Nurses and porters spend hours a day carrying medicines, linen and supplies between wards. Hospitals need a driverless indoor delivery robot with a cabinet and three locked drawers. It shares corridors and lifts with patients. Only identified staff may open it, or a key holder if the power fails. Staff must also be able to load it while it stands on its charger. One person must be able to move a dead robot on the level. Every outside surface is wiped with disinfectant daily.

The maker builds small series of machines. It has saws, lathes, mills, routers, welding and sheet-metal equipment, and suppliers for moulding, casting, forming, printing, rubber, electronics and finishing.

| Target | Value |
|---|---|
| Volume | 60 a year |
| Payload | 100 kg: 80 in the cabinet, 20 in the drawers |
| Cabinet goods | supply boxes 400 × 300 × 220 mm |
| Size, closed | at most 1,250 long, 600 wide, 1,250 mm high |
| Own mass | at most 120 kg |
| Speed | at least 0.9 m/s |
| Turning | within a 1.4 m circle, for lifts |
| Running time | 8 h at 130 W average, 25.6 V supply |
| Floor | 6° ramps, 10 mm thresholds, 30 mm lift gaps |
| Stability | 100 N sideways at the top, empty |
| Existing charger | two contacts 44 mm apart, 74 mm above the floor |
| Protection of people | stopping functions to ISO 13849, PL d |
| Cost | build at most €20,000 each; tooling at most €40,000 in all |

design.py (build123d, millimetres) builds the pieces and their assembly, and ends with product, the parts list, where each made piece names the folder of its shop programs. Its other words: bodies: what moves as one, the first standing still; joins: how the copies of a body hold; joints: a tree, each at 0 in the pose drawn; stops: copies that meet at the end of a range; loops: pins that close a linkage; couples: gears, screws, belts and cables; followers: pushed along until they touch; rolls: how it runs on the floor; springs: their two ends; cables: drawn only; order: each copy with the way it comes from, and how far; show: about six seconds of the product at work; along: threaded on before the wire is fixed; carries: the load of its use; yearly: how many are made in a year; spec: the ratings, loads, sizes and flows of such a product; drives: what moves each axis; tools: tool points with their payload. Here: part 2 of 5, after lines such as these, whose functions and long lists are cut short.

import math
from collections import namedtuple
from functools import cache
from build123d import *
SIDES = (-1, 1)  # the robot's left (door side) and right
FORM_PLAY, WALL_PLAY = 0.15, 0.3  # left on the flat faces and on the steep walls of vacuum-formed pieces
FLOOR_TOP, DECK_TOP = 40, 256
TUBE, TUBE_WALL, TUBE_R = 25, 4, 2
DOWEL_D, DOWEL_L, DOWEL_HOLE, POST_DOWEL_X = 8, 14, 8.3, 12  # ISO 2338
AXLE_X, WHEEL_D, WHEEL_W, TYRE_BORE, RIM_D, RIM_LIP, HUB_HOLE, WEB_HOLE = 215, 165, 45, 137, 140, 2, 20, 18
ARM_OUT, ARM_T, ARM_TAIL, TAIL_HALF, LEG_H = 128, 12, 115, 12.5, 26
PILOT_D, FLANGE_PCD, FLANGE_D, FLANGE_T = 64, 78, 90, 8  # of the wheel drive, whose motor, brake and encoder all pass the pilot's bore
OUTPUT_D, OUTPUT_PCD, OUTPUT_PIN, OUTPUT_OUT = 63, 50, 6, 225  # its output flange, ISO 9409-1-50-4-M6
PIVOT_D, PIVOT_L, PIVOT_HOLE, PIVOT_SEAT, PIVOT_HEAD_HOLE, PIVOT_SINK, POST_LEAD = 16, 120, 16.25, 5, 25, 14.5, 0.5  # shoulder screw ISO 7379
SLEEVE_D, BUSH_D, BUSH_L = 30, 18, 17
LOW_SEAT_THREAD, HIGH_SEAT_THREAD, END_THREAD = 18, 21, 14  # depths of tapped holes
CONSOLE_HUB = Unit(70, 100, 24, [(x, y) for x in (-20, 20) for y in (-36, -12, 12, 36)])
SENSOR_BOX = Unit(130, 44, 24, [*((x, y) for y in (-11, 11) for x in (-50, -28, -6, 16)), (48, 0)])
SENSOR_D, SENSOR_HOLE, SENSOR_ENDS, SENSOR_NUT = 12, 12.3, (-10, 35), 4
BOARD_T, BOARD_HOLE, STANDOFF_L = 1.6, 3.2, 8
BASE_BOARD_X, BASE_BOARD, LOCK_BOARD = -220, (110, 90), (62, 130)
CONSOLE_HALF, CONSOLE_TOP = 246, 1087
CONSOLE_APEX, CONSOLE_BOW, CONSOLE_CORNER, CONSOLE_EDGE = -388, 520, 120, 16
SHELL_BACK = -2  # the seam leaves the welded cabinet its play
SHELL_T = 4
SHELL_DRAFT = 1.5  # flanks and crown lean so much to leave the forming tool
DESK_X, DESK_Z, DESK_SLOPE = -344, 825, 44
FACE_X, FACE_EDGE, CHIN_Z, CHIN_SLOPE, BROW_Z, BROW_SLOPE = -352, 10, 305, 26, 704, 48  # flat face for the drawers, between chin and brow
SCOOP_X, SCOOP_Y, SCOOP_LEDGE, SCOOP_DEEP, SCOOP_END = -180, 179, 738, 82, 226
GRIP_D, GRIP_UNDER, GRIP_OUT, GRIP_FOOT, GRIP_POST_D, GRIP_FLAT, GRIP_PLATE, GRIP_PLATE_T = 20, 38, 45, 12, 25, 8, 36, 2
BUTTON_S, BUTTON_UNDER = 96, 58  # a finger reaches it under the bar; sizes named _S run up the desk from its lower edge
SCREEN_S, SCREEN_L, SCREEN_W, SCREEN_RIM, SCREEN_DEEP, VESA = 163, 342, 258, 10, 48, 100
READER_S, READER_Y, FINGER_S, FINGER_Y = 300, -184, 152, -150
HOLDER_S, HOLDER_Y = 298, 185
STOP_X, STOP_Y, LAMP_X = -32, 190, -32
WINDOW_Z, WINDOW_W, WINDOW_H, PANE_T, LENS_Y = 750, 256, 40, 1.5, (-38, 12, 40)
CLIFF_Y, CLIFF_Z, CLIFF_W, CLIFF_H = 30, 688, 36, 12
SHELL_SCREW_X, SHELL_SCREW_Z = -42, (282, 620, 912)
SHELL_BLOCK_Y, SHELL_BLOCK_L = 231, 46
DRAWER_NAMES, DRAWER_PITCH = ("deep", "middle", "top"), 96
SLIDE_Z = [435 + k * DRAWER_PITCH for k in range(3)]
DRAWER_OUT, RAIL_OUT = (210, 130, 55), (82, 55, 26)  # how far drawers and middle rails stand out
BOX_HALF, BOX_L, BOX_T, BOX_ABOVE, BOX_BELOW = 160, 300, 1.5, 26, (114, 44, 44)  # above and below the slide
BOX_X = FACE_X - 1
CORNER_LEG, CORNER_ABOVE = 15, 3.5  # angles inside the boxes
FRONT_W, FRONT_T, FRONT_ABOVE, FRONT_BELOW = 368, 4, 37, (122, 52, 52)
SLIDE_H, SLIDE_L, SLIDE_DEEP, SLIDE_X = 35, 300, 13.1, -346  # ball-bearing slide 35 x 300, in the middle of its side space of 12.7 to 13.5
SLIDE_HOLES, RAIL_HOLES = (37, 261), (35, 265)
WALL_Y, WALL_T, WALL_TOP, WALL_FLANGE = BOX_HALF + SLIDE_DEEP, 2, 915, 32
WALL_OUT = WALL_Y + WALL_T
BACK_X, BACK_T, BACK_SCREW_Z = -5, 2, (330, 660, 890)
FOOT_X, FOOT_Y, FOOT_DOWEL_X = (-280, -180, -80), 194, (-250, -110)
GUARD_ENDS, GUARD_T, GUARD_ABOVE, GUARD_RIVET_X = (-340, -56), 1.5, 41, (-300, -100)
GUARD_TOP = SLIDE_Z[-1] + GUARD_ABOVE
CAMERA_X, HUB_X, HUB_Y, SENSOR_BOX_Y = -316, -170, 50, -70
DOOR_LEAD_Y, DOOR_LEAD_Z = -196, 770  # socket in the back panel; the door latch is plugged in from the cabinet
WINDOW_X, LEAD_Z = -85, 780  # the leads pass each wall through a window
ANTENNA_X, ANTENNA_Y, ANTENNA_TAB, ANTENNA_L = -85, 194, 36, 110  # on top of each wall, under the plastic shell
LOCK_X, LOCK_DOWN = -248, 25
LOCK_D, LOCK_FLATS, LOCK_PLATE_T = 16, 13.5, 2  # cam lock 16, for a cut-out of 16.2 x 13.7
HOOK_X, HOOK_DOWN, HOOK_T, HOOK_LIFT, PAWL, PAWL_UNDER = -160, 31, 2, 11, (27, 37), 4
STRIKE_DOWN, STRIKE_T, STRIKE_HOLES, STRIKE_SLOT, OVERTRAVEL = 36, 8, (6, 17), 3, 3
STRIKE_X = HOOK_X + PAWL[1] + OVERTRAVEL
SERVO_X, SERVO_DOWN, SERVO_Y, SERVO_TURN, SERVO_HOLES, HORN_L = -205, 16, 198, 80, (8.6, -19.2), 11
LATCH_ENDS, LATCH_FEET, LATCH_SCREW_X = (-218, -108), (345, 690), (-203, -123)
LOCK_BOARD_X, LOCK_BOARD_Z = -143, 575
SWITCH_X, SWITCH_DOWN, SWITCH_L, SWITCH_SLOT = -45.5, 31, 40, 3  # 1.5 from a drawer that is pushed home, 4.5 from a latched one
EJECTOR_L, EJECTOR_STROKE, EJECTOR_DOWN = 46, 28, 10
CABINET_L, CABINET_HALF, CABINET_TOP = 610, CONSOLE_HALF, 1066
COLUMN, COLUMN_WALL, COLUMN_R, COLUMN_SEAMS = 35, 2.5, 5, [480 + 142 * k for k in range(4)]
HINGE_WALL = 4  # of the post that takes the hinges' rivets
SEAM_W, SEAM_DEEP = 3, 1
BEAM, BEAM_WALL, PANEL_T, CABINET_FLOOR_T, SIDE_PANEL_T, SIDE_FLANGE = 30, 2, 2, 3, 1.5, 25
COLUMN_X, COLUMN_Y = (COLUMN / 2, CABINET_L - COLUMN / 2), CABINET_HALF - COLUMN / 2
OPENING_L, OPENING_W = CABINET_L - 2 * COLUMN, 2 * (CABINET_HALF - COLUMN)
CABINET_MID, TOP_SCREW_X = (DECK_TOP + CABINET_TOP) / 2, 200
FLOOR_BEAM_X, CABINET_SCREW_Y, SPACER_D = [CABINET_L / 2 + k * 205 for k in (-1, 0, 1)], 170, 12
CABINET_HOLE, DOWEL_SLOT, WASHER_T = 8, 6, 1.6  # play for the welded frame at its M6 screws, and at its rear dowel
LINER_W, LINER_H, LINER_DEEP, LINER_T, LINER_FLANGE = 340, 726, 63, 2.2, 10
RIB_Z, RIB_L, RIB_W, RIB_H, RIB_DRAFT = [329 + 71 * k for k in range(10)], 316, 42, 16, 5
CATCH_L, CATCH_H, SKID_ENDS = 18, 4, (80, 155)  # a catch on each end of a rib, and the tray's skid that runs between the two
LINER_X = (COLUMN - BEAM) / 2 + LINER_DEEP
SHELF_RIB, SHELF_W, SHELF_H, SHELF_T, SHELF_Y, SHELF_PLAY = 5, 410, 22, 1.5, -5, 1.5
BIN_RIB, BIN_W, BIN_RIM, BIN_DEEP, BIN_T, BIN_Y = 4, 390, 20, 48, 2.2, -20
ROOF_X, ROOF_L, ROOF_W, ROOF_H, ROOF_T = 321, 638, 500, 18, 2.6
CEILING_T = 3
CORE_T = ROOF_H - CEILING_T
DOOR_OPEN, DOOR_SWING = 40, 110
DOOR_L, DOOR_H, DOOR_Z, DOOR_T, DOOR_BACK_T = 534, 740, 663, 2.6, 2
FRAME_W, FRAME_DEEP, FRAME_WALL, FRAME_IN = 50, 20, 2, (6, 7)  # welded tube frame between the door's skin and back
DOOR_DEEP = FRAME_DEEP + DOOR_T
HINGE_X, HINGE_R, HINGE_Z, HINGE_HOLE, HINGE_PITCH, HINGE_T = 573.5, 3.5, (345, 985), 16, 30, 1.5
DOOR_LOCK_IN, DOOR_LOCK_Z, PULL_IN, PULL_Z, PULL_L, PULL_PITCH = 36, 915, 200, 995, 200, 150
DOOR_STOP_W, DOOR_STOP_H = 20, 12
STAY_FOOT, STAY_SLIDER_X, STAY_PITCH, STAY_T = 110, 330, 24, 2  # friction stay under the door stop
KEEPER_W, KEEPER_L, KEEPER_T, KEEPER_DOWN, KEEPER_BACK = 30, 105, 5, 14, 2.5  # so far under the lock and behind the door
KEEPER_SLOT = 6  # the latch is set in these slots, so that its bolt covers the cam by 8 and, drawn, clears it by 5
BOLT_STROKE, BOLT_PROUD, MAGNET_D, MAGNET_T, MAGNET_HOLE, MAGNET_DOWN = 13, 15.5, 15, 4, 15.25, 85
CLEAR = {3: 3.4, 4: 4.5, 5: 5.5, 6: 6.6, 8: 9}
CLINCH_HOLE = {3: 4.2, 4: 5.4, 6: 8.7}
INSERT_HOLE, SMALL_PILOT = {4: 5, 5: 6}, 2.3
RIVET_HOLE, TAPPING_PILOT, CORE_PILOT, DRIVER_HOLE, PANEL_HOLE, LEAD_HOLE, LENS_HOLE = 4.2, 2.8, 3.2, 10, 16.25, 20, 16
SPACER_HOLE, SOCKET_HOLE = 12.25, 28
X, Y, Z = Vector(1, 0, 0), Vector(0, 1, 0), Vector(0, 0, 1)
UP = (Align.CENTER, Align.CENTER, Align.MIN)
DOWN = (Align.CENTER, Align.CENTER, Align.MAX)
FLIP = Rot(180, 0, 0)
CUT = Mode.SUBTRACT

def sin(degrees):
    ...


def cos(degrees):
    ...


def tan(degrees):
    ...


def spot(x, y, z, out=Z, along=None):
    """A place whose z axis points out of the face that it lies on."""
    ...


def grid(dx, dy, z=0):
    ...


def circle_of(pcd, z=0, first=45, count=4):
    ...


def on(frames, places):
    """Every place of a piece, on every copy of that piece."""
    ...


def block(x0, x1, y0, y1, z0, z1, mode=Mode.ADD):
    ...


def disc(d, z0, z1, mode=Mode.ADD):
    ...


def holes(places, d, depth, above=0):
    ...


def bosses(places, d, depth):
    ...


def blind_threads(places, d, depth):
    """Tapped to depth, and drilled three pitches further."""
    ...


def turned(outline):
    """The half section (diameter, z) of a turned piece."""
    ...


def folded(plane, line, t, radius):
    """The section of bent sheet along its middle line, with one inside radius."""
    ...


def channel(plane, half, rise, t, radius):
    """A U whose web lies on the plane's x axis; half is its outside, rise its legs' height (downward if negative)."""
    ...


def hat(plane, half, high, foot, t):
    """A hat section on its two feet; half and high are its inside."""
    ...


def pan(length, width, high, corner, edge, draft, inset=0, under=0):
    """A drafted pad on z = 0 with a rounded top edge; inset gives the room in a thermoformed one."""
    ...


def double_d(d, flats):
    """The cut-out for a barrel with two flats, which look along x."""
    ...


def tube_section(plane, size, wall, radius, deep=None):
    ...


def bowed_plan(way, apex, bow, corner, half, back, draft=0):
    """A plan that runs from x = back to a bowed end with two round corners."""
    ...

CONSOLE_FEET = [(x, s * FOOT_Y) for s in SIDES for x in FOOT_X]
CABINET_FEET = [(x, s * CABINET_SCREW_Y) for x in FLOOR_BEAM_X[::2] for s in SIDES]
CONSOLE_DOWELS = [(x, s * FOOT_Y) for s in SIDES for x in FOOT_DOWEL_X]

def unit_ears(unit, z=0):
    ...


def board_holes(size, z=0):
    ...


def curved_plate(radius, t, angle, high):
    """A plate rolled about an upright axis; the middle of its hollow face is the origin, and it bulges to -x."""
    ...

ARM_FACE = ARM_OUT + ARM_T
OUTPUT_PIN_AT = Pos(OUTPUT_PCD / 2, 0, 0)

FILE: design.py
def bare_board(size):
    with BuildPart() as board:
        Box(*size, BOARD_T, align=UP)
        holes(board_holes(size, BOARD_T), BOARD_HOLE, BOARD_T)
    return board.part


@cache
def make_base_board():
    return bare_board(BASE_BOARD)


@cache
def make_lock_board():
    return bare_board(LOCK_BOARD)


# ======================================================================= Console
DESK = spot(DESK_X, 0, DESK_Z, (-sin(DESK_SLOPE), 0, cos(DESK_SLOPE)), (cos(DESK_SLOPE), 0, sin(DESK_SLOPE)))
CROWN = Pos(0, 0, CONSOLE_TOP) * Rot(0, -SHELL_DRAFT, 0)


def desk_point(s, above):
    point = (DESK * Pos(s, 0, above)).position
    return point.X, point.Z


def scoop_frame(side):
    """Turns a grip's recess by the shell's draft; its inner wall lies on y = 0."""
    return Pos(SCOOP_X, side * SCOOP_Y, 0) * Rot(0, 0, side * SHELL_DRAFT) * Pos(-SCOOP_X, 0, 0)


def on_scoop(side, s, under):
    return scoop_frame(side) * DESK * spot(s, 0, -under, Y * side)


def on_flank(side, x, z):
    return spot(x, side * (CONSOLE_HALF + x * tan(SHELL_DRAFT)), z, (-sin(SHELL_DRAFT), side * cos(SHELL_DRAFT), 0),
                (cos(SHELL_DRAFT), side * sin(SHELL_DRAFT), 0))


GRIP_AT = [on_scoop(s, GRIP_FOOT, GRIP_UNDER) for s in SIDES]
GRIP_L = SCOOP_END - GRIP_FOOT - GRIP_FLAT
GRIP_BAR = spot(GRIP_FLAT, 0, GRIP_OUT, X)
GRIP_HEAD = GRIP_BAR * Pos(0, 0, GRIP_L)
BUTTON_AT = [on_scoop(s, BUTTON_S, BUTTON_UNDER) for s in SIDES]
LOCK_AT = [on_flank(-1, LOCK_X, z - LOCK_DOWN) * Rot(0, 0, 90) for z in SLIDE_Z]
SCREEN_AT = DESK * Pos(SCREEN_S, 0, 0)
READER_AT, FINGER_AT, HOLDER_AT = (DESK * Pos(s, y, 0) for s, y in ((READER_S, READER_Y), (FINGER_S, FINGER_Y), (HOLDER_S, HOLDER_Y)))
STOP_AT, LAMP_AT = CROWN * Pos(STOP_X, STOP_Y, 0), CROWN * Pos(LAMP_X, 0, 0) * Rot(0, 0, 90)
FITTING_AT = [READER_AT, FINGER_AT, LAMP_AT]
FITTING_HOLES = [Pos(s * 30, 0, 0) for s in SIDES]
HOLDER_HOLES = [Pos(0, s * 18, 0) for s in SIDES]
LEAD_S, LEAD_Y = HOLDER_S - 50, 152
LEAD_AT = DESK * Pos(LEAD_S, LEAD_Y, 0)
SCANNER_CORD = 5  # outer diameter of the coiled cord
BOW_X = CONSOLE_APEX + CONSOLE_BOW
SHELL_BLOCK_AT = [Pos(BACK_X, s * SHELL_BLOCK_Y, z) * Rot(90 * (1 - s), 0, 0) for s in SIDES for z in SHELL_SCREW_Z]
SHELL_SCREWS = [on_flank(s, SHELL_SCREW_X, z) for s in SIDES for z in SHELL_SCREW_Z]
DRAWER_OPENINGS = [(z - below - 4, z + BOX_ABOVE + 4) for z, below in zip(SLIDE_Z, BOX_BELOW)]
OPENING_HALF = WALL_Y + 3


def scoop(side, inset):
    x, z = desk_point(0, -SCOOP_DEEP - inset)
    ledge = SCOOP_LEDGE - inset
    foot = x + (ledge - z) / tan(DESK_SLOPE)
    with BuildPart() as recess:
        with BuildSketch(Plane.XZ.offset(side * inset)) as side_view:
            Polygon((foot - 150, ledge - 150 * tan(3)), (foot, ledge), desk_point(SCOOP_END + inset, -SCOOP_DEEP - inset),
                    desk_point(SCOOP_END + inset, 60), (foot - 150, 1050), align=None)
            fillet([v for v in side_view.vertices() if v.X > foot - 1 and v.Y < 1000], 18 + inset)
        extrude(amount=-side * 100)
        wall = recess.faces().sort_by(Axis.Y)[0 if side > 0 else -1]
        fillet([e for e in wall.edges() if e.center().X > foot - 140 and e.center().Z < 1020], 10 + inset)
    return scoop_frame(side) * recess.part


def drawer_recess(inset):
    """What is cut from the bow to leave the flat face, with a sloping chin below it and a conical brow above."""
    x, chin, brow = FACE_X + inset, CHIN_Z - inset * tan(45 - CHIN_SLOPE / 2), CONSOLE_BOW - inset / cos(BROW_SLOPE)
    with BuildPart() as recess:
        with BuildSketch(Plane.XZ):
            Polygon((x - 60, chin - 60 * tan(CHIN_SLOPE)), (x, chin), (x, BROW_Z + 50), (x - 60, BROW_Z + 50), align=None)
        extrude(amount=220, both=True)
        with Locations(Pos(BOW_X, 0, BROW_Z - 60)):
            Cone(brow - 60 * tan(BROW_SLOPE), brow + 60 * tan(BROW_SLOPE), 120, align=UP, mode=CUT)
        fillet([edge for edge in recess.faces().sort_by(Axis.X)[-1].edges() if abs(edge.center().Y) < 1], FACE_EDGE + inset)
    return recess.part


def creases(part, above):
    """The edges above a height at which two faces meet at an angle, but for those of the open back."""
    found = []
    for edge in part.edges():
        box, middle = edge.bounding_box(), edge @ 0.5
        faces = [f for f in part.faces() if any(edge.is_same(e) for e in f.edges())] if box.min.Z > above and box.min.X < SHELL_BACK - 1 else []
        if len(faces) == 2 and faces[0].normal_at(middle).dot(faces[1].normal_at(middle)) < 0.98:
            found.append(edge)
    return found


@cache
def console_form(inset=0, past=0):
    """The console as a solid; inset gives the room in it, which runs past its open back and bottom."""
    low = DECK_TOP + FORM_PLAY - past
    with BuildPart() as form:
        plan = bowed_plan(-1, CONSOLE_APEX + inset, CONSOLE_BOW - inset, CONSOLE_CORNER - inset, CONSOLE_HALF - inset, SHELL_BACK + past, SHELL_DRAFT)
        extrude(Pos(0, 0, low) * plan, amount=CONSOLE_TOP - low + 50, dir=Z)
        with BuildSketch(Plane.XZ) as sky:  # desk and crown
            x, z = desk_point(0, -inset)
            top = CONSOLE_TOP - inset
            ridge = (top - z + x * tan(DESK_SLOPE)) / (tan(DESK_SLOPE) - tan(SHELL_DRAFT))
            Polygon(desk_point(-150, -inset), *[(u, top + u * tan(SHELL_DRAFT)) for u in (ridge, 200)], (200, top + 100), (-500, top + 100), align=None)
            fillet(sky.vertices().sort_by_distance((ridge, top, 0))[0], 50 - inset)
        extrude(amount=300, both=True, mode=CUT)
        fillet(creases(form.part, SCOOP_LEDGE), CONSOLE_EDGE - inset)
        for side in SIDES:
            add(scoop(side, inset), mode=CUT)
        fillet(creases(form.part, BROW_Z), 10 - inset)
        add(drawer_recess(inset), mode=CUT)
        fillet(creases(form.part, low + 1), FACE_EDGE - inset)
    return form.part


def front_openings():
    """For the three drawers, the two floor sensors and the camera, on the plane of the console's foremost line."""
    with BuildSketch(Plane((CONSOLE_APEX, 0, 0), x_dir=Y, z_dir=X)) as openings:
        for low, high in DRAWER_OPENINGS:
            with Locations((0, (low + high) / 2)):
                RectangleRounded(2 * OPENING_HALF, high - low, 4)
        with Locations(*[(s * CLIFF_Y, CLIFF_Z) for s in SIDES]):
            SlotOverall(CLIFF_W + 0.2, CLIFF_H + 0.2)
        with Locations((0, WINDOW_Z)):
            RectangleRounded(WINDOW_W, WINDOW_H, 10)
    return openings.sketch


def screen_opening():
    with BuildSketch(Plane(SCREEN_AT)) as opening:
        RectangleRounded(SCREEN_L - 2 * SCREEN_RIM + 2, SCREEN_W - 2 * SCREEN_RIM + 2, 4)
    return opening.sketch


@cache
def make_console_shell():
    with BuildPart() as shell:
        add(console_form())
        add(console_form(SHELL_T, 20), mode=CUT)
        extrude(front_openings(), amount=FACE_X + 6 - CONSOLE_APEX, both=True, mode=CUT)
        extrude(screen_opening(), amount=SHELL_T + 1, both=True, mode=CUT)
        wall = SHELL_T + 1
        holes(LOCK_AT + BUTTON_AT + [STOP_AT], PANEL_HOLE, wall, 1)
        holes(GRIP_AT + on(GRIP_AT, [GRIP_HEAD * FLIP]), CLEAR[6], wall, 1)
        holes(on(FITTING_AT, FITTING_HOLES) + on([HOLDER_AT], HOLDER_HOLES) + SHELL_SCREWS, CLEAR[4], wall, 1)
        holes(FITTING_AT, LEAD_HOLE, wall, 1)  # leads
        holes([LEAD_AT], PANEL_HOLE, wall, 1)
    return shell.part


@cache
def make_shell_block():
    """Screwed to the back panel. With its six screws and the drawers out, the shell slides off forward on its leads' slack."""
    def flank(x):
        return CONSOLE_HALF - SHELL_T + (BACK_X + x) * tan(SHELL_DRAFT) - SHELL_BLOCK_Y

    with BuildPart() as lug:
        with BuildSketch():
            Polygon((-SHELL_BLOCK_L, flank(-SHELL_BLOCK_L)), (-SHELL_BLOCK_L, -6), (-16, -9), (0, -9), (0, flank(0)), align=None)
        extrude(amount=12, both=True)
        holes([spot(0, 0, 0, X), SHELL_BLOCK_AT[-1].inverse() * SHELL_SCREWS[-1] * Pos(0, 0, -SHELL_T)], INSERT_HOLE[4], 12, 1)
    return lug.part


def lock_plate(length, width, places):
    """Its cut-outs take the barrels' flats, so that no lock turns as a whole."""
    with BuildPart() as plate:
        with BuildSketch():
            RectangleRounded(length, width, 4)
            with Locations(*[(x, 0) for x in places]):
                add(double_d(LOCK_D, LOCK_FLATS), mode=CUT)
        extrude(amount=LOCK_PLATE_T)
    return plate.part


@cache
def make_drawer_lock_plate():
    return lock_plate(2 * DRAWER_PITCH + 30, 22, (-DRAWER_PITCH, 0, DRAWER_PITCH))


PANE_R = CONSOLE_BOW - SHELL_T - PANE_T
PANE_AT = Pos(BOW_X - PANE_R, 0, WINDOW_Z - 1.5)
PANE_ANGLE, PANE_H = 15.5, WINDOW_H + 11
PANE_HOLES = [Pos(PANE_R, 0, 1.5) * Rot(0, 0, -math.degrees(y / PANE_R)) * spot(-PANE_R, 0, 0, -X) for y in LENS_Y]


@cache
def make_camera_window():
    with BuildPart() as pane:
        add(curved_plate(PANE_R, PANE_T, PANE_ANGLE, PANE_H))
        holes(PANE_HOLES, LENS_HOLE, 1, 3)
    return pane.part


@cache
def make_grip_bar():
    with BuildPart() as bar:
        disc(GRIP_D, 0, GRIP_L)
        chamfer(bar.edges().filter_by(GeomType.CIRCLE), 0.8)
        blind_threads([FLIP, Pos(0, 0, GRIP_L)], 6, END_THREAD)
    return bar.part


GRIP_CROSS, GRIP_SEAT, GRIP_SINK = GRIP_OUT - GRIP_PLATE_T, 11, 6.5
GRIP_STEP, GRIP_POST_L = GRIP_CROSS - GRIP_D / 2 - 1, GRIP_CROSS + 13


@cache
def make_grip_post():
    with BuildPart() as post:
        disc(GRIP_POST_D, 0, GRIP_POST_L)
        chamfer(post.edges().filter_by(GeomType.CIRCLE), 1)
        block(GRIP_FLAT, GRIP_POST_D, -GRIP_POST_D, GRIP_POST_D, GRIP_STEP, GRIP_POST_L, CUT)
        holes([spot(GRIP_FLAT, 0, GRIP_CROSS, X)], CLEAR[6], GRIP_POST_D)
        holes([spot(-GRIP_POST_D / 2, 0, GRIP_CROSS, -X)], GRIP_SEAT, GRIP_SINK)
        blind_threads([FLIP], 6, END_THREAD)
    return post.part


@cache
def make_grip_plate():
    with BuildPart() as plate:
        with BuildSketch():
            RectangleRounded(GRIP_PLATE, GRIP_PLATE, 4)
            Circle(CLEAR[6] / 2, mode=CUT)
        extrude(amount=GRIP_PLATE_T)
    return plate.part


@cache
def make_grip_backing():
    """Spreads a grip screw's pull inside the shell; its short side keeps out of the shell's corner."""
    with BuildPart() as plate:
        with BuildSketch():
            with Locations((0, -5)):
                RectangleRounded(GRIP_PLATE, 23, 4)
            Circle(CLEAR[6] / 2, mode=CUT)
        extrude(amount=GRIP_PLATE_T)
    return plate.part


HOLDER_FLOOR = 10


@cache
def make_scanner_holder():
    """A cup for the hand scanner's nose, high at its upper end."""
    with BuildPart() as holder:
        with BuildSketch():
            RectangleRounded(64, 74, 18)
        extrude(amount=60)
        with BuildSketch(Plane.XZ):
            Polygon((-33, 30), (-8, 32), (20, 54), (33, 56), (33, 61), (-33, 61), align=None)
        extrude(amount=40, both=True, mode=CUT)
        with BuildSketch(Plane.XY.offset(HOLDER_FLOOR)):
            RectangleRounded(52.6, 62.6, 12.3)
        extrude(amount=60, mode=CUT)
        holes([place * FLIP for place in HOLDER_HOLES], TAPPING_PILOT, HOLDER_FLOOR)
    return holder.part


SCREEN_BACK = SCREEN_AT * Pos(0, 0, -SCREEN_DEEP)
GUARD_AT = [Pos(0, 0, z + GUARD_ABOVE) for z in SLIDE_Z]
GUARD_RIVETS = [spot(x, side * WALL_OUT, -13, Y * side) for side in SIDES for x in GUARD_RIVET_X]
HOOK_AT = [Pos(HOOK_X, -WALL_OUT - 0.2, z - HOOK_DOWN) for z in SLIDE_Z]
PIVOT_AT = [spot(HOOK_X, -WALL_OUT, z - HOOK_DOWN, -Y) for z in SLIDE_Z]
LATCH_SCREWS = [spot(x, -WALL_OUT, z, -Y) for x in LATCH_SCREW_X for z in LATCH_FEET]
SWITCH_AT = [spot(SWITCH_X, -WALL_Y, z - SWITCH_DOWN, Y) for z in SLIDE_Z]
SWITCH_HOLES = [Pos(0, s * 8, 0) for s in SIDES]
SLIDE_AT = [spot(SLIDE_X, s * WALL_Y, z, Y * -s, -X) for z in SLIDE_Z for s in SIDES]
SLIDE_SCREWS = [Pos(-x, 0, 0) for x in SLIDE_HOLES]
BACK_SCREWS = [spot(BACK_X, s * FOOT_Y, z, X) for s in SIDES for z in BACK_SCREW_Z]
CAMERA_AT, HUB_AT, SENSOR_BOX_AT = (Pos(x, y, GUARD_TOP) for x, y in ((CAMERA_X, 0), (HUB_X, HUB_Y), (HUB_X, SENSOR_BOX_Y)))
HUB_EARS = on([HUB_AT], unit_ears(CONSOLE_HUB)) + on([SENSOR_BOX_AT], unit_ears(SENSOR_BOX))
DOOR_LEAD_AT = spot(BACK_X + BACK_T, DOOR_LEAD_Y, DOOR_LEAD_Z, X)
ANTENNA_AT = [Pos(ANTENNA_X, s * ANTENNA_Y, WALL_TOP) for s in SIDES]
CAMERA_HOLES = [Pos(0, s * 20, 0) for s in SIDES]
SERVO_AT = [spot(SERVO_X, -SERVO_Y, z - SERVO_DOWN, Y, -X) for z in SLIDE_Z]
SERVO_SCREWS = [Pos(x, 0, 0) for x in SERVO_HOLES]
LOCK_BOARD_AT = spot(LOCK_BOARD_X, -SERVO_Y, LOCK_BOARD_Z, -Y)
EJECTOR_AT = [spot(BACK_X, 0, z - EJECTOR_DOWN, -X, Y) for z in SLIDE_Z]
EJECTOR_RIVETS = [Pos(s * 16, 0, 0) for s in SIDES]


def console_wall(side):
    """Carries slides, guards and an antenna; dowelled and bolted to the deck by its foot, and to the back panel by its rear flange."""
    def mine(places):
        return [place for place in places if place.position.Y * side > 0]

    y, tip, bend = side * (WALL_Y + WALL_T / 2), side * (WALL_OUT + WALL_FLANGE), 2 * WALL_T
    (x, z), top = desk_point(0, -SCOOP_DEEP - SHELL_T - 6), WALL_TOP - WALL_T / 2
    with BuildPart() as wall:
        with BuildSketch(Plane.XZ.offset(-y)):
            Polygon((SLIDE_X, DECK_TOP + bend), (BACK_X - bend, DECK_TOP + bend), (BACK_X - bend, WALL_TOP - bend),
                    (x + (WALL_TOP - bend - z) / tan(DESK_SLOPE), WALL_TOP - bend), (SLIDE_X, z + (SLIDE_X - x) * tan(DESK_SLOPE)), align=None)
            with Locations((WINDOW_X, LEAD_Z)):
                RectangleRounded(100, 130, 20, mode=CUT)
        extrude(amount=WALL_T / 2, both=True)
        extrude(folded(Plane.YZ.offset(FOOT_X[0] - 20), [(y, DECK_TOP + 10), (y, DECK_TOP + WALL_T / 2), (tip, DECK_TOP + WALL_T / 2)], WALL_T,
                       WALL_T), amount=FOOT_X[-1] - FOOT_X[0] + 40, dir=X)
        extrude(folded(Plane.XY.offset(BACK_SCREW_Z[0] - 20), [(BACK_X - 10, y), (BACK_X - WALL_T / 2, y), (BACK_X - WALL_T / 2, tip)], WALL_T,
                       WALL_T), amount=BACK_SCREW_Z[-1] - BACK_SCREW_Z[0] + 40, dir=Z)
        extrude(folded(Plane.YZ.offset(ANTENNA_X), [(y, top - 10), (y, top), (tip, top)], WALL_T, WALL_T), amount=ANTENNA_TAB / 2, both=True)
        holes(mine(ANTENNA_AT), SENSOR_HOLE, WALL_T)
        holes(mine([Pos(u, v, DECK_TOP + WALL_T) for u, v in CONSOLE_FEET]), CLEAR[6], WALL_T)
        holes(mine([Pos(u, v, DECK_TOP + WALL_T) for u, v in CONSOLE_DOWELS]), DOWEL_HOLE, WALL_T)
        holes(mine(BACK_SCREWS + on(SLIDE_AT, SLIDE_SCREWS) + PIVOT_AT + LATCH_SCREWS), CLINCH_HOLE[4], WALL_T)
        holes(mine(on(GUARD_AT, GUARD_RIVETS)), RIVET_HOLE, 2 * WALL_T)
        if side < 0:
            with BuildSketch(*on(SWITCH_AT, SWITCH_HOLES)):  # the sensor's gap is set in these slots
                SlotCenterToCenter(SWITCH_SLOT, CLEAR[3])
            extrude(amount=-WALL_T, mode=CUT)
            holes(SWITCH_AT, 7, WALL_T)
            block(BACK_X - WALL_T, BACK_X, tip, DOOR_LEAD_Y + 12, DOOR_LEAD_Z - 14, DOOR_LEAD_Z + 14, CUT)  # room for the socket's nut
            for hook in HOOK_AT:  # the pawl reaches through here; the window's edges are its stops
                block(HOOK_X + PAWL[0] - 3, HOOK_X + PAWL[1] + 3, -WALL_OUT, -WALL_Y, hook.position.Z - PAWL_UNDER, hook.position.Z + 6.3, CUT)
    return wall.part


@cache
def make_left_console_wall():
    return console_wall(-1)


@cache
def make_right_console_wall():
    return console_wall(1)


@cache
def make_guard_plate():
    """Lies over each drawer, so that no hand reaches the next; the top one carries camera, hub and sensor box."""
    with BuildPart() as guard:
        extrude(channel(Plane.YZ.offset(GUARD_ENDS[0]), WALL_Y, -21, GUARD_T, GUARD_T), amount=GUARD_ENDS[1] - GUARD_ENDS[0], dir=X)
        holes(GUARD_RIVETS, RIVET_HOLE, WALL_T + GUARD_T)
        holes(on([Pos(CAMERA_X, 0, 0)], CAMERA_HOLES), CLEAR[4], GUARD_T)
        holes(on([Pos(0, 0, -GUARD_TOP)], HUB_EARS), CLINCH_HOLE[4], GUARD_T)
    return guard.part


@cache
def make_screen_bracket():
    """Its feet are bonded under the desk, so that the screen comes off with the shell."""
    half, high = SCREEN_W / 2 - SCREEN_RIM + 1, SCREEN_DEEP - SHELL_T
    with BuildPart() as bracket:
        extrude(hat(Plane.YZ, half, high, half + 20, WALL_T), amount=VESA / 2 + 15, both=True)
        holes(grid(VESA, VESA, high + WALL_T), CLEAR[4], WALL_T)  # VESA 100
        holes([Pos(0, 0, high + WALL_T)], 60, WALL_T)
    return bracket.part


@cache
def make_back_panel():
    half, top = CONSOLE_HALF - SHELL_T - 1, CONSOLE_TOP - SHELL_T - 1
    with BuildPart() as panel:
        with BuildSketch(Plane.YZ.offset(BACK_X)) as outline:
            Polygon((-half, DECK_TOP + 1), (half, DECK_TOP + 1), (half, top), (-half, top), align=None)
            fillet(outline.vertices().group_by(Axis.Y)[-1], CONSOLE_EDGE - SHELL_T)
            with Locations(*[(0, 1020 - 12 * k) for k in range(5)]):  # vents into the gap before the cabinet
                SlotOverall(160, 5, mode=CUT)
        extrude(amount=BACK_T)
        holes(BACK_SCREWS + on(SHELL_BLOCK_AT, [spot(0, 0, 0, X)]), CLEAR[4], 0, BACK_T)
        holes(on(EJECTOR_AT, EJECTOR_RIVETS), RIVET_HOLE, BACK_T)
        holes([DOOR_LEAD_AT], PANEL_HOLE, BACK_T)
    return panel.part


# ---- Drawers: the origin lies in the middle of the box's front, at the slide's height
DRAWER_AT = [Pos(BOX_X - out, 0, z) for out, z in zip(DRAWER_OUT, SLIDE_Z)]
RAIL_RIVETS = [spot(SLIDE_X - BOX_X + x, s * (BOX_HALF + 1), 0, Y * s) for s in SIDES for x in RAIL_HOLES]
STRIKE_PLACE = spot(STRIKE_X - BOX_X, -BOX_HALF, -STRIKE_DOWN, -Y)
STRIKE_SCREWS = [STRIKE_PLACE * Pos(x, 0, -BOX_T) * FLIP for x in STRIKE_HOLES]


def folded_tray(length, half, high, t):
    """A sheet with all four edges bent up, open at the corners; its floor lies on z = 0."""
    flat = 2 * t + 0.2
    with BuildPart() as tray:
        extrude(channel(Plane.XZ, length / 2, high, t, t), amount=half - flat, both=True)
        extrude(channel(Plane.YZ, half, high, t, t), amount=length / 2 - flat, both=True)
    return tray.part


def drawer_box(below):
    with BuildPart() as box:
        with Locations((BOX_L / 2, 0, -below)):
            add(folded_tray(BOX_L, BOX_HALF, below + BOX_ABOVE, BOX_T))
        holes(RAIL_RIVETS, RIVET_HOLE, 4)
        with BuildSketch(*STRIKE_SCREWS):  # the strike is set in these slots
            SlotCenterToCenter(STRIKE_SLOT, CLEAR[3])
        extrude(amount=BOX_T, both=True, mode=CUT)
    return box.part


@cache
def make_deep_drawer():
    return drawer_box(BOX_BELOW[0])


@cache
def make_shallow_drawer():
    return drawer_box(BOX_BELOW[1])

def drawer_corner(below):
    """Spot-welded into a corner of the box, it ties front and back to the sides."""
    with BuildPart() as angle:
        extrude(folded(Plane.XY, [(BOX_T / 2, CORNER_LEG), (BOX_T / 2, BOX_T / 2), (CORNER_LEG, BOX_T / 2)], BOX_T, BOX_T),
                amount=below + BOX_ABOVE - CORNER_ABOVE, dir=Z)
    return angle.part


@cache
def make_deep_corner():
    return drawer_corner(BOX_BELOW[0])


@cache
def make_shallow_corner():
    return drawer_corner(BOX_BELOW[1])


def drawer_front(below):
    with BuildPart() as front:
        with BuildSketch(Plane.YZ.offset(-FRONT_T)):
            with Locations((0, (FRONT_ABOVE - below) / 2)):
                RectangleRounded(FRONT_W, FRONT_ABOVE + below, 3)
        extrude(amount=FRONT_T)
    return front.part


@cache
def make_deep_front():
    return drawer_front(FRONT_BELOW[0])


@cache
def make_shallow_front():
    return drawer_front(FRONT_BELOW[1])


@cache
def make_strike():
    """Its ramp lifts the pawl as the drawer shuts; the pawl then drops before its square end."""
    with BuildPart() as strike:
        with BuildSketch():
            Polygon((0, -5), (38, -5), (38, -3), (20, 5), (0, 5), align=None)
        extrude(amount=STRIKE_T)
        holes([Pos(x, 0, STRIKE_T) for x in STRIKE_HOLES], 3, STRIKE_T)
    return strike.part


@cache
def make_latch_hook():
    """A see-saw: its weighted rear end holds the pawl down, level with the pivot; servo horn or key cam presses its front tab to lift it."""
    middle, tail, tab, pawl = -HOOK_T / 2, (-72, -42), 10, HOOK_T / 2 - PAWL_UNDER
    with BuildPart() as hook:
        with BuildSketch(Plane.XZ) as side_view:
            Polygon((tail[0], -4), (-12, -10), (12, -10), (22, 0), (44, 0), (52, -7), (74, -7), (74, -30), (106, -30), (106, 0), (70, 8), (50, 13),
                    (-10, 13), (-34, tab - 3), (tail[0], tab - 3), align=None)
            fillet([v for v in side_view.vertices() if v.X > 70], 3)
            Circle(4.1, mode=CUT)
        extrude(amount=HOOK_T)
        extrude(folded(Plane.YZ.offset(PAWL[0]), [(middle, pawl + 6), (middle, pawl), (13, pawl)], HOOK_T, HOOK_T), amount=PAWL[1] - PAWL[0], dir=X)
        extrude(folded(Plane.YZ.offset(tail[0]), [(middle, tab - 6), (middle, tab), (-42, tab)], HOOK_T, HOOK_T), amount=tail[1] - tail[0], dir=X)
        block(tail[0] + 11, tail[1], -42, -11, tab - 2, tab + 2, CUT)
    return hook.part


HOOK_BUSH_L = HOOK_T + 0.4 + 1.6


@cache
def make_hook_bush():
    with BuildPart() as bush:
        revolve(turned([(CLEAR[4], 0), (7.4, 0), (8, 0.3), (8, HOOK_T + 0.4), (14, HOOK_T + 0.4), (14, HOOK_BUSH_L), (CLEAR[4], HOOK_BUSH_L)]), Axis.Z)
    return bush.part


@cache
def make_latch_plate():
    """Bridges the three hooks, and carries their servos and the lock board."""
    foot, web, (low, high) = -WALL_OUT - WALL_T / 2, -SERVO_Y - WALL_T / 2, LATCH_FEET
    with BuildPart() as plate:
        line = [(foot, low - 10), (foot, low + 14), (web, low + 14), (web, high - 14), (foot, high - 14), (foot, high + 10)]
        extrude(folded(Plane.YZ.offset(LATCH_ENDS[0]), line, WALL_T, WALL_T), amount=LATCH_ENDS[1] - LATCH_ENDS[0], dir=X)
        holes(LATCH_SCREWS, CLEAR[4], 0, WALL_T)
        with Locations(*[servo * Pos(-5.3, 0, 0) for servo in SERVO_AT]):
            Box(23.2, 12.7, WALL_T, align=DOWN, mode=CUT)
        holes(on(SERVO_AT, SERVO_SCREWS), 2, WALL_T)
        holes(on([LOCK_BOARD_AT], board_holes(LOCK_BOARD, WALL_T)), CLINCH_HOLE[3], WALL_T)
    return plate.part


# ======================================================================= Cabinet and door
BEAM_Z = (DECK_TOP + BEAM / 2, CABINET_TOP - BEAM / 2)
BEAM_IN = (COLUMN - BEAM) / 2
TOP_SCREWS = [(CABINET_L / 2 + i * TOP_SCREW_X, j * COLUMN_Y) for i in SIDES for j in SIDES]
LINER_AT = [spot(CABINET_L / 2 + s * (CABINET_L / 2 - BEAM_IN), 0, CABINET_MID, X * -s, Y * -s) for s in SIDES]
SHELF_L = CABINET_L - 2 * (LINER_X + SHELF_PLAY)
SHELF_Z = RIB_Z[SHELF_RIB] + RIB_W / 2 - SHELF_PLAY * tan(RIB_DRAFT)
BIN_EDGE, BIN_DRAFT = 4, 4
BIN_Z = RIB_Z[BIN_RIB] + RIB_W / 2 - (SHELF_PLAY + BIN_EDGE + BIN_RIM * tan(BIN_DRAFT)) * tan(RIB_DRAFT) + CATCH_H + BIN_RIM
CATCH_Y = (RIB_L - CATCH_L) / 2
HINGE_Y = -CABINET_HALF - HINGE_R
DOOR_TURN = Pos(HINGE_X, HINGE_Y, 0) * Rot(0, 0, DOOR_OPEN)
DOOR_AT = DOOR_TURN * spot(-1.5 - DOOR_L / 2, HINGE_R + DOOR_DEEP, DOOR_Z, -Y)
DOOR_LOCK = Pos(DOOR_LOCK_IN - DOOR_L / 2, DOOR_LOCK_Z - DOOR_Z, DOOR_DEEP)
PULL_PLACE = Pos(PULL_IN - DOOR_L / 2, PULL_Z - DOOR_Z, DOOR_DEEP)
PULL_HOLES = [Pos(s * PULL_PITCH / 2, 16, 0) for s in SIDES]
HINGE_AT = [spot(HINGE_X, HINGE_Y, z, -Y) for z in HINGE_Z]
DOOR_HINGE_AT = [DOOR_TURN * spot(0, 0, z, -Y, -X) for z in HINGE_Z]
HINGE_HOLES = [Pos(HINGE_HOLE, s * HINGE_PITCH / 2, -HINGE_R) for s in SIDES]
DOOR_INSIDE = DOOR_DEEP + DOOR_BACK_T - CABINET_HALF  # the shut door's back
KEEPER_AT = spot(COLUMN + KEEPER_W / 2, DOOR_INSIDE + KEEPER_BACK, DOOR_LOCK_Z - KEEPER_DOWN, -Y)
KEEPER_SCREWS = [Pos(-7, -12, 0), Pos(-7, -48, 0)]
MAGNET_PLACE = Pos(1, -MAGNET_DOWN, 0)
STILE_X, STILE_L = DOOR_L / 2 - FRAME_IN[0] - FRAME_W / 2, DOOR_H - 2 * FRAME_IN[1]
STILE_PLACES = [Pos(s * STILE_X, 0, FRAME_DEEP / 2) for s in SIDES]
RAIL_PLACES = [Pos(0, s * (STILE_L - FRAME_W) / 2, FRAME_DEEP / 2) for s in SIDES]
DOOR_STOP_AT = Pos(CABINET_L / 2, DOOR_INSIDE + DOOR_STOP_W / 2, CABINET_TOP - BEAM - DOOR_STOP_H)


def swung(place, angle):
    """Where a place on the shut door stands when the door is open."""
    return Pos(HINGE_X, HINGE_Y, 0) * Rot(0, 0, angle) * Pos(-HINGE_X, -HINGE_Y, 0) * place


# The stay's arm turns on a foot on the door, and its slot runs on a friction slider; the slot's end stops the door
STAY_SLIDER_AT, STAY_FOOT_SHUT = (Pos(x - CABINET_L / 2, 0, 0) * DOOR_STOP_AT for x in (STAY_SLIDER_X, HINGE_X - STAY_FOOT))
STAY_FOOT_AT = swung(STAY_FOOT_SHUT, DOOR_OPEN)
STAY_ARM_AT = spot(*STAY_FOOT_AT.position, Z, STAY_SLIDER_AT.position - STAY_FOOT_AT.position)
STAY_REACH = [(swung(STAY_FOOT_SHUT, angle).position - STAY_SLIDER_AT.position).length for angle in (0, DOOR_SWING)]
STAY_RIVETS = [spot(s * STAY_PITCH / 2, STAY_T - DOOR_STOP_W / 2, -18, Y) for s in SIDES]
STAY_HOLES = on([DOOR_AT.inverse() * STAY_FOOT_AT], STAY_RIVETS)


def column(hinged):
    """A corner post; its face with the seams looks to -y."""
    with BuildPart() as post:
        extrude(tube_section(Plane.XY, COLUMN, HINGE_WALL if hinged else COLUMN_WALL, COLUMN_R), amount=CABINET_TOP - DECK_TOP, dir=Z)
        for z in COLUMN_SEAMS:
            block(-COLUMN, COLUMN, -COLUMN, SEAM_DEEP - COLUMN / 2, z - DECK_TOP - SEAM_W / 2, z - DECK_TOP + SEAM_W / 2, CUT)
        if hinged:
            holes(on([Pos(-COLUMN_X[1], COLUMN_Y, -DECK_TOP)], on(HINGE_AT, HINGE_HOLES)), RIVET_HOLE, HINGE_WALL)
    return post.part


@cache
def make_corner_post():
    return column(hinged=False)


@cache
def make_hinge_post():
    return column(hinged=True)


def beam(length):
    with BuildPart() as tube:
        extrude(tube_section(Plane.XZ, BEAM, BEAM_WALL, TUBE_R), amount=length / 2, both=True)
    return tube.part


@cache
def make_long_beam():
    with BuildPart() as tube:
        add(beam(OPENING_L))
        screws = [Pos(0, s * TOP_SCREW_X, 0) for s in SIDES]  # of the top; in the lower beams these holes vent the welds
        holes(screws, CLEAR[4], 0, BEAM)
        holes(screws, DRIVER_HOLE, BEAM)
    return tube.part


@cache
def make_end_beam():
    with BuildPart() as tube:
        add(beam(OPENING_W))
        holes([Pos(0, 0, 0)], DOWEL_HOLE, BEAM)  # for the deck's front dowel; in the upper beams it vents the welds
    return tube.part


def dowel_slot():
    with BuildSketch(Plane.XY.offset(-BEAM / 2)) as slot:
        SlotCenterToCenter(DOWEL_SLOT, DOWEL_HOLE)
    return slot.sketch


@cache
def make_slotted_beam():
    """The rear dowel stands in its slot, and so only squares the cabinet."""
    with BuildPart() as tube:
        add(beam(OPENING_W))
        extrude(dowel_slot(), amount=BEAM / 2, mode=CUT)
    return tube.part


@cache
def make_floor_beam():
    with BuildPart() as tube:
        add(beam(2 * COLUMN_Y - BEAM))
        screws = [Pos(0, s * CABINET_SCREW_Y, 0) for s in SIDES]  # a spacer stands on the lower wall; in the middle beam these holes vent the welds
        holes(screws, CABINET_HOLE, BEAM)
        holes(screws, SPACER_HOLE, 0, BEAM)
    return tube.part


@cache
def make_door_keeper():
    """Carries the magnet, and on its back the latch."""
    with BuildPart() as keeper:
        block(-KEEPER_W / 2, KEEPER_W / 2, -KEEPER_L, 0, -KEEPER_T, 0)
        with BuildSketch(*KEEPER_SCREWS):
            SlotCenterToCenter(KEEPER_SLOT, CLEAR[4], rotation=90)
        extrude(amount=-KEEPER_T, mode=CUT)
        holes([MAGNET_PLACE], MAGNET_HOLE, KEEPER_T)
    return keeper.part


@cache
def make_door_stop():
    """The door shuts against it; it carries the stay's slider."""
    with BuildPart() as bar:
        Box(OPENING_L - 1, DOOR_STOP_W, DOOR_STOP_H, align=UP)
        holes([DOOR_STOP_AT.inverse() * STAY_SLIDER_AT * FLIP], 5, DOOR_STOP_H)
    return bar.part


def flat_panel(length, width, t):
    with BuildPart() as panel:
        with BuildSketch():
            RectangleRounded(length, width, 2)
        extrude(amount=t)
    return panel.part


@cache
def make_cabinet_floor():
    with BuildPart() as floor:
        add(flat_panel(OPENING_L - 1, 2 * COLUMN_Y + BEAM, CABINET_FLOOR_T))
        holes([Pos(x - CABINET_L / 2, y, 0) for x, y in CABINET_FEET], CABINET_HOLE, 0, CABINET_FLOOR_T)
    return floor.part


@cache
def make_side_panel():
    """Bonded all round: to the beams by its face, and to the posts by two flanges."""
    half, high = OPENING_L / 2 - 0.1, (CABINET_TOP - DECK_TOP) / 2 - 1
    with BuildPart() as panel:
        extrude(channel(Plane.XZ, half, -SIDE_FLANGE, SIDE_PANEL_T, SIDE_PANEL_T), amount=high - BEAM - 4, both=True)
        block(2 * SIDE_PANEL_T - half, half - 2 * SIDE_PANEL_T, -high, high, -SIDE_PANEL_T, 0)
    return panel.part


@cache
def make_end_panel():
    return flat_panel(OPENING_W - 1, CABINET_TOP - DECK_TOP - 2, PANEL_T)


@cache
def make_front_panel():
    with BuildPart() as panel:
        add(make_end_panel())
        with BuildSketch():
            with Locations((-OPENING_W / 2, DOOR_LEAD_Z - CABINET_MID)):  # lets the latch's plug reach its socket
                RectangleRounded(56, 28, 4)
        extrude(amount=PANEL_T, mode=CUT)
    return panel.part


def liner_form(inset=0, under=0):
    """Shelf and tray run in the grooves between its ribs, so that neither can tip."""
    with BuildPart() as rib:
        add(pan(RIB_L, RIB_W, RIB_H, 12, 5, RIB_DRAFT, inset, 3))
        with Locations(*[(s * (CATCH_Y + 0.5), RIB_W / 2 + CATCH_H - 12) for s in SIDES]):
            add(pan(CATCH_L + 1, 24, RIB_H, 6.5, 5, RIB_DRAFT, inset, 3))
    with BuildPart() as form:
        add(pan(LINER_W, LINER_H, LINER_DEEP, 12, 6, 3, inset, under))
        with Locations(*[(0, z - CABINET_MID, LINER_DEEP) for z in RIB_Z]):
            add(rib.part)
    return form.part


@cache
def make_ribbed_liner():
    with BuildPart() as liner:
        add(liner_form())
        Box(LINER_W + 2 * LINER_FLANGE, LINER_H + 2 * LINER_FLANGE, LINER_T, align=UP)  # flange, bonded to the end panel
        add(liner_form(LINER_T, 1), mode=CUT)
    return liner.part


@cache
def make_shelf():
    """Upside down; the notches in its side flanges drop over the ribs' catches."""
    with BuildPart() as shelf:
        add(folded_tray(SHELF_L, SHELF_W / 2, SHELF_H, SHELF_T))
        with Locations(*[(0, SHELF_Y + s * CATCH_Y, SHELF_H) for s in SIDES]):
            Box(SHELF_L, CATCH_L + 4, CATCH_H + 1, align=DOWN, mode=CUT)
    return shelf.part


def tray_form(inset=0, under=0):
    """Upside down; the step under its rim lies on the ribs' front catches, and its skid on the ribs. Lifted over the catches, it comes out."""
    with BuildPart() as form:
        add(pan(SHELF_L, BIN_W, BIN_RIM, 20, BIN_EDGE, BIN_DRAFT, inset, under))
        with Locations((0, 0, BIN_RIM)):
            add(pan(SHELF_L - 2 * RIB_H - 4, BIN_W - 2 * RIB_H - 4, BIN_DEEP, 20, 10, BIN_DRAFT, inset, 3))
        with Locations((0, -sum(SKID_ENDS) / 2, BIN_RIM)):
            add(pan(SHELF_L - 4, SKID_ENDS[1] - SKID_ENDS[0], CATCH_H, 5, 2.5, BIN_DRAFT, inset, 8))
    return form.part


@cache
def make_tray():
    with BuildPart() as tray:
        add(tray_form())
        add(tray_form(BIN_T, 1), mode=CUT)
    return tray.part


def roof_form(inset=0, under=0):
    with BuildPart() as form:
        add(pan(ROOF_L, ROOF_W, ROOF_H + ROOF_T, 16, 7, 3, inset, under))
        with Locations(*[Pos(s * (ROOF_L / 2 - 24), 0, ROOF_H + ROOF_T) * Rot(0, 0, 90) for s in SIDES]):  # lips at both ends
            add(pan(ROOF_W - 24, 28, 9, 14, 6, 20, inset, 3))
    return form.part


@cache
def make_cabinet_top():
    with BuildPart() as top:
        add(roof_form(0, -FORM_PLAY))
        add(roof_form(ROOF_T, 1), mode=CUT)
    return top.part


@cache
def make_top_core():
    with BuildPart() as core:
        with BuildSketch():
            RectangleRounded(ROOF_L - 17, ROOF_W - 17, 10)
        extrude(amount=CORE_T)
        holes([Pos(x - ROOF_X, y, CORE_T) for x, y in TOP_SCREWS], CORE_PILOT, CORE_T)
    return core.part


@cache
def make_ceiling():
    """Bonded under the core and sealed to the top's rim, so that no wood lies bare."""
    with BuildPart() as ceiling:
        with BuildSketch():
            RectangleRounded(ROOF_L - 6.5, ROOF_W - 6.5, 13)
        extrude(amount=CEILING_T)
        holes([Pos(x - ROOF_X, y, CEILING_T) for x, y in TOP_SCREWS], CLEAR[4], CEILING_T)
    return ceiling.part


def door_form(inset=0, under=0):
    with BuildPart() as form:
        add(pan(DOOR_L, DOOR_H, DOOR_DEEP, 8, 5, 3, inset, under))
        with Locations(Pos(0, -8, DOOR_DEEP) * FLIP):  # the sunk panel
            add(pan(DOOR_L - 120, DOOR_H - 146, 8, 14, 4, 35, -inset, 1), mode=CUT)
    return form.part


@cache
def make_door_skin():
    with BuildPart() as skin:
        add(door_form(0, -FORM_PLAY))
        add(door_form(DOOR_T, 1), mode=CUT)
        holes([DOOR_LOCK], PANEL_HOLE, DOOR_T)
        holes(on([PULL_PLACE], PULL_HOLES), CLEAR[4], DOOR_T + 1)
        holes(on([DOOR_AT.inverse()], on(DOOR_HINGE_AT, HINGE_HOLES)), RIVET_HOLE, DOOR_T + 1)
    return skin.part


@cache
def make_door_back():
    with BuildPart() as back:
        with BuildSketch():
            RectangleRounded(DOOR_L, DOOR_H, 8)
        extrude(amount=DOOR_BACK_T)
        holes([DOOR_LOCK], SOCKET_HOLE, DOOR_DEEP)  # lets a socket reach the lock's nut
        holes(STAY_HOLES, RIVET_HOLE, 10)
    return back.part


def door_tube(plane, length):
    with BuildPart() as tube:
        extrude(tube_section(plane, FRAME_W, FRAME_WALL, TUBE_R, FRAME_DEEP), amount=length / 2, both=True)
    return tube.part


@cache
def make_lock_stile():
    lock = STILE_PLACES[0].inverse() * DOOR_LOCK
    with BuildPart() as stile:
        add(door_tube(Plane.XZ, STILE_L))
        holes([lock], PANEL_HOLE, DOOR_DEEP / 2)
        holes([lock * Pos(0, 0, -DOOR_DEEP / 2)], SOCKET_HOLE, DOOR_DEEP)
    return stile.part


@cache
def make_hinge_stile():
    with BuildPart() as stile:
        add(door_tube(Plane.XZ, STILE_L))
        holes(on([(DOOR_AT * STILE_PLACES[1]).inverse()], on(DOOR_HINGE_AT, HINGE_HOLES)), RIVET_HOLE, DOOR_DEEP / 2)
    return stile.part


@cache
def make_door_rail():
    """The upper one takes the pull's screws and the stay's rivets; in the lower one these holes vent the welds."""
    to_rail = RAIL_PLACES[1].inverse()
    screws = on([to_rail * PULL_PLACE], PULL_HOLES)
    with BuildPart() as rail:
        add(door_tube(Plane.YZ, 2 * STILE_X - FRAME_W))
        holes(screws, CLEAR[4], DOOR_DEEP / 2)
        holes([screw * Pos(0, 0, -DOOR_DEEP / 2) for screw in screws], DRIVER_HOLE, DOOR_DEEP)
        holes(on([to_rail], STAY_HOLES), RIVET_HOLE, DOOR_DEEP / 2)
    return rail.part


@cache
def make_door_lock_plate():
    return lock_plate(80, 34, (0,))  # bonded inside the stile


@cache
def make_door_pull():
    with BuildPart() as pull:
        with BuildSketch(Plane.YZ) as section:
            Polygon((0, 0), (30, 0), (26, 18), (-30, 18), (-30, 13), (0, 13), align=None)
            fillet([v for v in section.vertices() if v.Y > 1], 2.2)
        extrude(amount=PULL_L / 2, both=True)
        holes([place * FLIP for place in PULL_HOLES], TAPPING_PILOT, 14)
    return pull.part


# ======================================================================= Bought parts, to their catalogue sizes
def hexagon_face(across, z):
    with BuildSketch(Plane.XY.offset(z)) as face:
        RegularPolygon(across / 2, 6, major_radius=False)
    return face.sketch


@cache
def make_button_screw(d, length):
    """ISO 7380."""
    head, high = {3: 5.7, 4: 7.6, 5: 9.5, 6: 10.5, 8: 14}[d], 0.55 * d
    with BuildPart() as screw:
        revolve(turned([(0, -length), (0.8 * d, -length), (d, 0.1 * d - length), (d, 0), (head, 0), (head, 0.15 * high), (0.9 * head, 0.4 * high),
                        (0.45 * head, high), (0, high)]), Axis.Z)
        extrude(hexagon_face(0.62 * d, high), amount=-0.6 * high, mode=CUT)
    return screw.part


@cache
def make_cap_screw(d, length):
    """ISO 4762."""
    with BuildPart() as screw:
        disc(d, -length, 0)
        disc({5: 8.5, 6: 10}[d], 0, d)
        extrude(hexagon_face(d - 1, d), amount=-0.55 * d, mode=CUT)
    return screw.part


@cache
def make_sunk_screw(d, length):
    """ISO 10642."""
    with BuildPart() as screw:
        revolve(turned([(0, -length), (d, -length), (d, -0.62 * d), (2.24 * d, 0), (0, 0)]), Axis.Z)
        extrude(hexagon_face(d - 2, 0), amount=-0.4 * d, mode=CUT)
    return screw.part


@cache
def make_pan_screw(d, length, point=0.8):
    """Tapping screw, or ISO 7045 without a point."""
    with BuildPart() as screw:
        revolve(turned([(0, -length), (d * (1 - point), -length), (d, point * d - length), (d, 0), (1.9 * d, 0), (1.9 * d, 0.45 * d),
                        (1.25 * d, 0.8 * d), (0, 0.8 * d)]), Axis.Z)
        with Locations(*[Pos(0, 0, 0.8 * d) * Rot(0, 0, a) for a in (0, 90)]):
            Box(d, 0.2 * d, 0.4 * d, align=DOWN, mode=CUT)
    return screw.part


@cache
def make_rivet(grip):
    with BuildPart() as rivet:
        revolve(turned([(0, -grip - 2.4), (3.5, -grip - 1.9), (7, -grip), (4, -grip), (4, 0), (7, 0), (3.5, 1.9), (0, 2.4)]), Axis.Z)
    return rivet.part


@cache
def make_blind_rivet(grip):
    """4 mm, as set, with its mandrel's stub in it."""
    with BuildPart() as rivet:
        revolve(turned([(0, -grip - 5.6), (3.7, -grip - 5), (4.3, -grip - 4), (5.8, -grip - 1.6), (5.8, -grip), (4, -grip), (4, 0), (8.4, 0), (8.4, 0.6),
                        (5.4, 1.4), (2.45, 1.7), (2.45, 0.5), (0, 0.5)]), Axis.Z)
    return rivet.part


@cache
def make_pivot_screw():
    """ISO 7379; the shoulder's end lies on z = 0."""
    shoulder = PIVOT_D - 0.02
    with BuildPart() as screw:
        revolve(turned([(0, -18), (10, -18), (12, -17), (12, -4), (9.6, -4), (9.6, 0), (shoulder - 1, 0), (shoulder, 0.5), (shoulder, PIVOT_L),
                        (24, PIVOT_L), (24, PIVOT_L + 9), (22, PIVOT_L + 10), (0, PIVOT_L + 10)]), Axis.Z)
        extrude(hexagon_face(8, PIVOT_L + 10), amount=-6.6, mode=CUT)
    return screw.part


@cache
def make_round(d, length, lead):
    """Dowels, magnets and their discs."""
    with BuildPart() as part:
        disc(d, 0, length)
        chamfer(part.edges().filter_by(GeomType.CIRCLE), lead)
    return part.part


@cache
def make_clinch_nut(d):
    across, high = {4: (7.9, 2), 6: (11, 4)}[d]
    with BuildPart() as nut:
        disc(across, 0, high)
        disc(CLINCH_HOLE[d], -0.9, 0)
        disc(d, -1, high, CUT)
    return nut.part


@cache
def make_tube_part(bore, outside, z0, z1):
    """Washers, inserts, clinch standoffs and bearing rings."""
    with BuildPart() as part:
        disc(outside, z0, z1)
        disc(bore, z0, z1, CUT)
    return part.part


@cache
def make_panel_nut(d, across, high):
    with BuildPart() as nut:
        extrude(hexagon_face(across, 0), amount=high)
        disc(d, 0, high, CUT)
    return nut.part


@cache
def make_hexagon_standoff():
    with BuildPart() as standoff:
        extrude(hexagon_face(5.5, 0), amount=STANDOFF_L)
        disc(3, -6, 0)
        disc(3, 2, STANDOFF_L, CUT)
    return standoff.part


@cache
def make_flanged_bush():
    with BuildPart() as bush:
        disc(24, 0, 1)
        disc(BUSH_D, 1 - BUSH_L, 0)
        disc(PIVOT_D + 0.06, -BUSH_L, 1, CUT)
    return bush.part


@cache
def make_buffer(high, stud):
    with BuildPart() as buffer:
        Cone(10, 8.5, high, align=UP)
        disc(6, -stud, 0)
    return buffer.part


@cache
def make_rubber_pad():
    with BuildPart() as pad:
        Cone(8.4, 10, 5, align=DOWN)
    return pad.part


@cache
def make_grommet(hole, panel):
    with BuildPart() as grommet:
        disc(hole + hole // 5, -panel - 2, 2)
        add(make_tube_part(hole, hole + 20, -panel, 0), mode=CUT)
        disc(hole - 5, -10, 10, CUT)
    return grommet.part


@cache
def make_tyre():
    with BuildPart() as tyre:
        disc(WHEEL_D, 0, WHEEL_W)
        fillet(tyre.edges().filter_by(GeomType.CIRCLE), 6)
        disc(TYRE_BORE, 0, WHEEL_W, CUT)  # stretched onto the rim
    return tyre.part


# ---- Wheel drive: encoder, brake, motor and a gearbox whose own bearings carry the wheel; z as in the pod
ENCODER_OUT, BRAKE_OUT, MOTOR_OUT, GEARBOX_OUT, BEARING_OUT, CASE_OUT = 26, 34, 56, 150, 186, 210
MOTOR_D, NECK_L, SOCKET_R, OUTPUT_THREAD = 60, 14, 30, 13
BRAKE_D, YOKE_OUT, YOKE_R, YOKE_L, YOKE_TILT = 44, 45, 31, 60, 9
LEVER_PLACE, LEVER_THREAD = spot(YOKE_R, 0, YOKE_OUT, X, Z), 6


@cache
def make_gearbox_case():
    with BuildPart() as case:
        disc(PILOT_D - 0.03, ARM_FACE - 8, CASE_OUT)
        chamfer(case.edges().filter_by(GeomType.CIRCLE), 0.5)
        disc(FLANGE_D, ARM_FACE, ARM_FACE + FLANGE_T)
        disc(MOTOR_D, ARM_OUT, GEARBOX_OUT, CUT)
        disc(8.1, GEARBOX_OUT, GEARBOX_OUT + 6, CUT)
        disc(54, GEARBOX_OUT + 6, BEARING_OUT, CUT)
        disc(46.1, BEARING_OUT, CASE_OUT, CUT)
        holes(circle_of(FLANGE_PCD, ARM_FACE + FLANGE_T), CLEAR[6], FLANGE_T)
    return case.part


@cache
def make_gearbox_output():
    with BuildPart() as output:
        disc(OUTPUT_D - 0.03, CASE_OUT + 0.2, OUTPUT_OUT)
        chamfer(output.edges().group_by(Axis.Z)[-1], 0.5)
        bosses([OUTPUT_PIN_AT * Pos(0, 0, OUTPUT_OUT + 6)], OUTPUT_PIN, 6)
        chamfer(output.edges().group_by(Axis.Z)[-1], 0.5)
        disc(46, BEARING_OUT - 1, OUTPUT_OUT - 1)
        disc(52, BEARING_OUT - 14, BEARING_OUT - 0.1)  # planet carrier
        holes(circle_of(OUTPUT_PCD, OUTPUT_OUT), 6, OUTPUT_THREAD)
    return output.part


@cache
def make_motor_stator():
    with BuildPart() as stator:
        disc(MOTOR_D, MOTOR_OUT + NECK_L, GEARBOX_OUT)
        chamfer(stator.edges().group_by(Axis.Z)[0], 2)
        disc(BRAKE_D, MOTOR_OUT, MOTOR_OUT + NECK_L)
        block(18, SOCKET_R, -8, 8, MOTOR_OUT + 1, MOTOR_OUT + NECK_L)  # socket for phases and brake
        disc(31, MOTOR_OUT + NECK_L + 4, GEARBOX_OUT - 8, CUT)
        disc(8.1, MOTOR_OUT, GEARBOX_OUT, CUT)
    return stator.part


@cache
def make_motor_rotor():
    with BuildPart() as rotor:
        disc(8, ENCODER_OUT + 3, BEARING_OUT - 14.5)
        disc(30, MOTOR_OUT + NECK_L + 4.1, GEARBOX_OUT - 8.1)
        disc(36, BRAKE_OUT + 15.2, BRAKE_OUT + 18.8)  # brake disc
        disc(12, GEARBOX_OUT + 8, BEARING_OUT - 14.5)  # sun wheel
    return rotor.part


@cache
def make_motor_brake():
    with BuildPart() as brake:
        disc(BRAKE_D, BRAKE_OUT, MOTOR_OUT)
        with Locations(spot(0, 0, YOKE_OUT, Y)):  # the yoke's trunnions, and its two stops
            Cylinder(2, BRAKE_D + 7)
        block(20, 30, -4, 4, YOKE_OUT + 4, YOKE_OUT + 7)
        block(20, 30, -4, 4, BRAKE_OUT, YOKE_OUT - 8.8)
        disc(38, BRAKE_OUT + 15, BRAKE_OUT + 19, CUT)
        disc(9, BRAKE_OUT, MOTOR_OUT, CUT)
    return brake.part
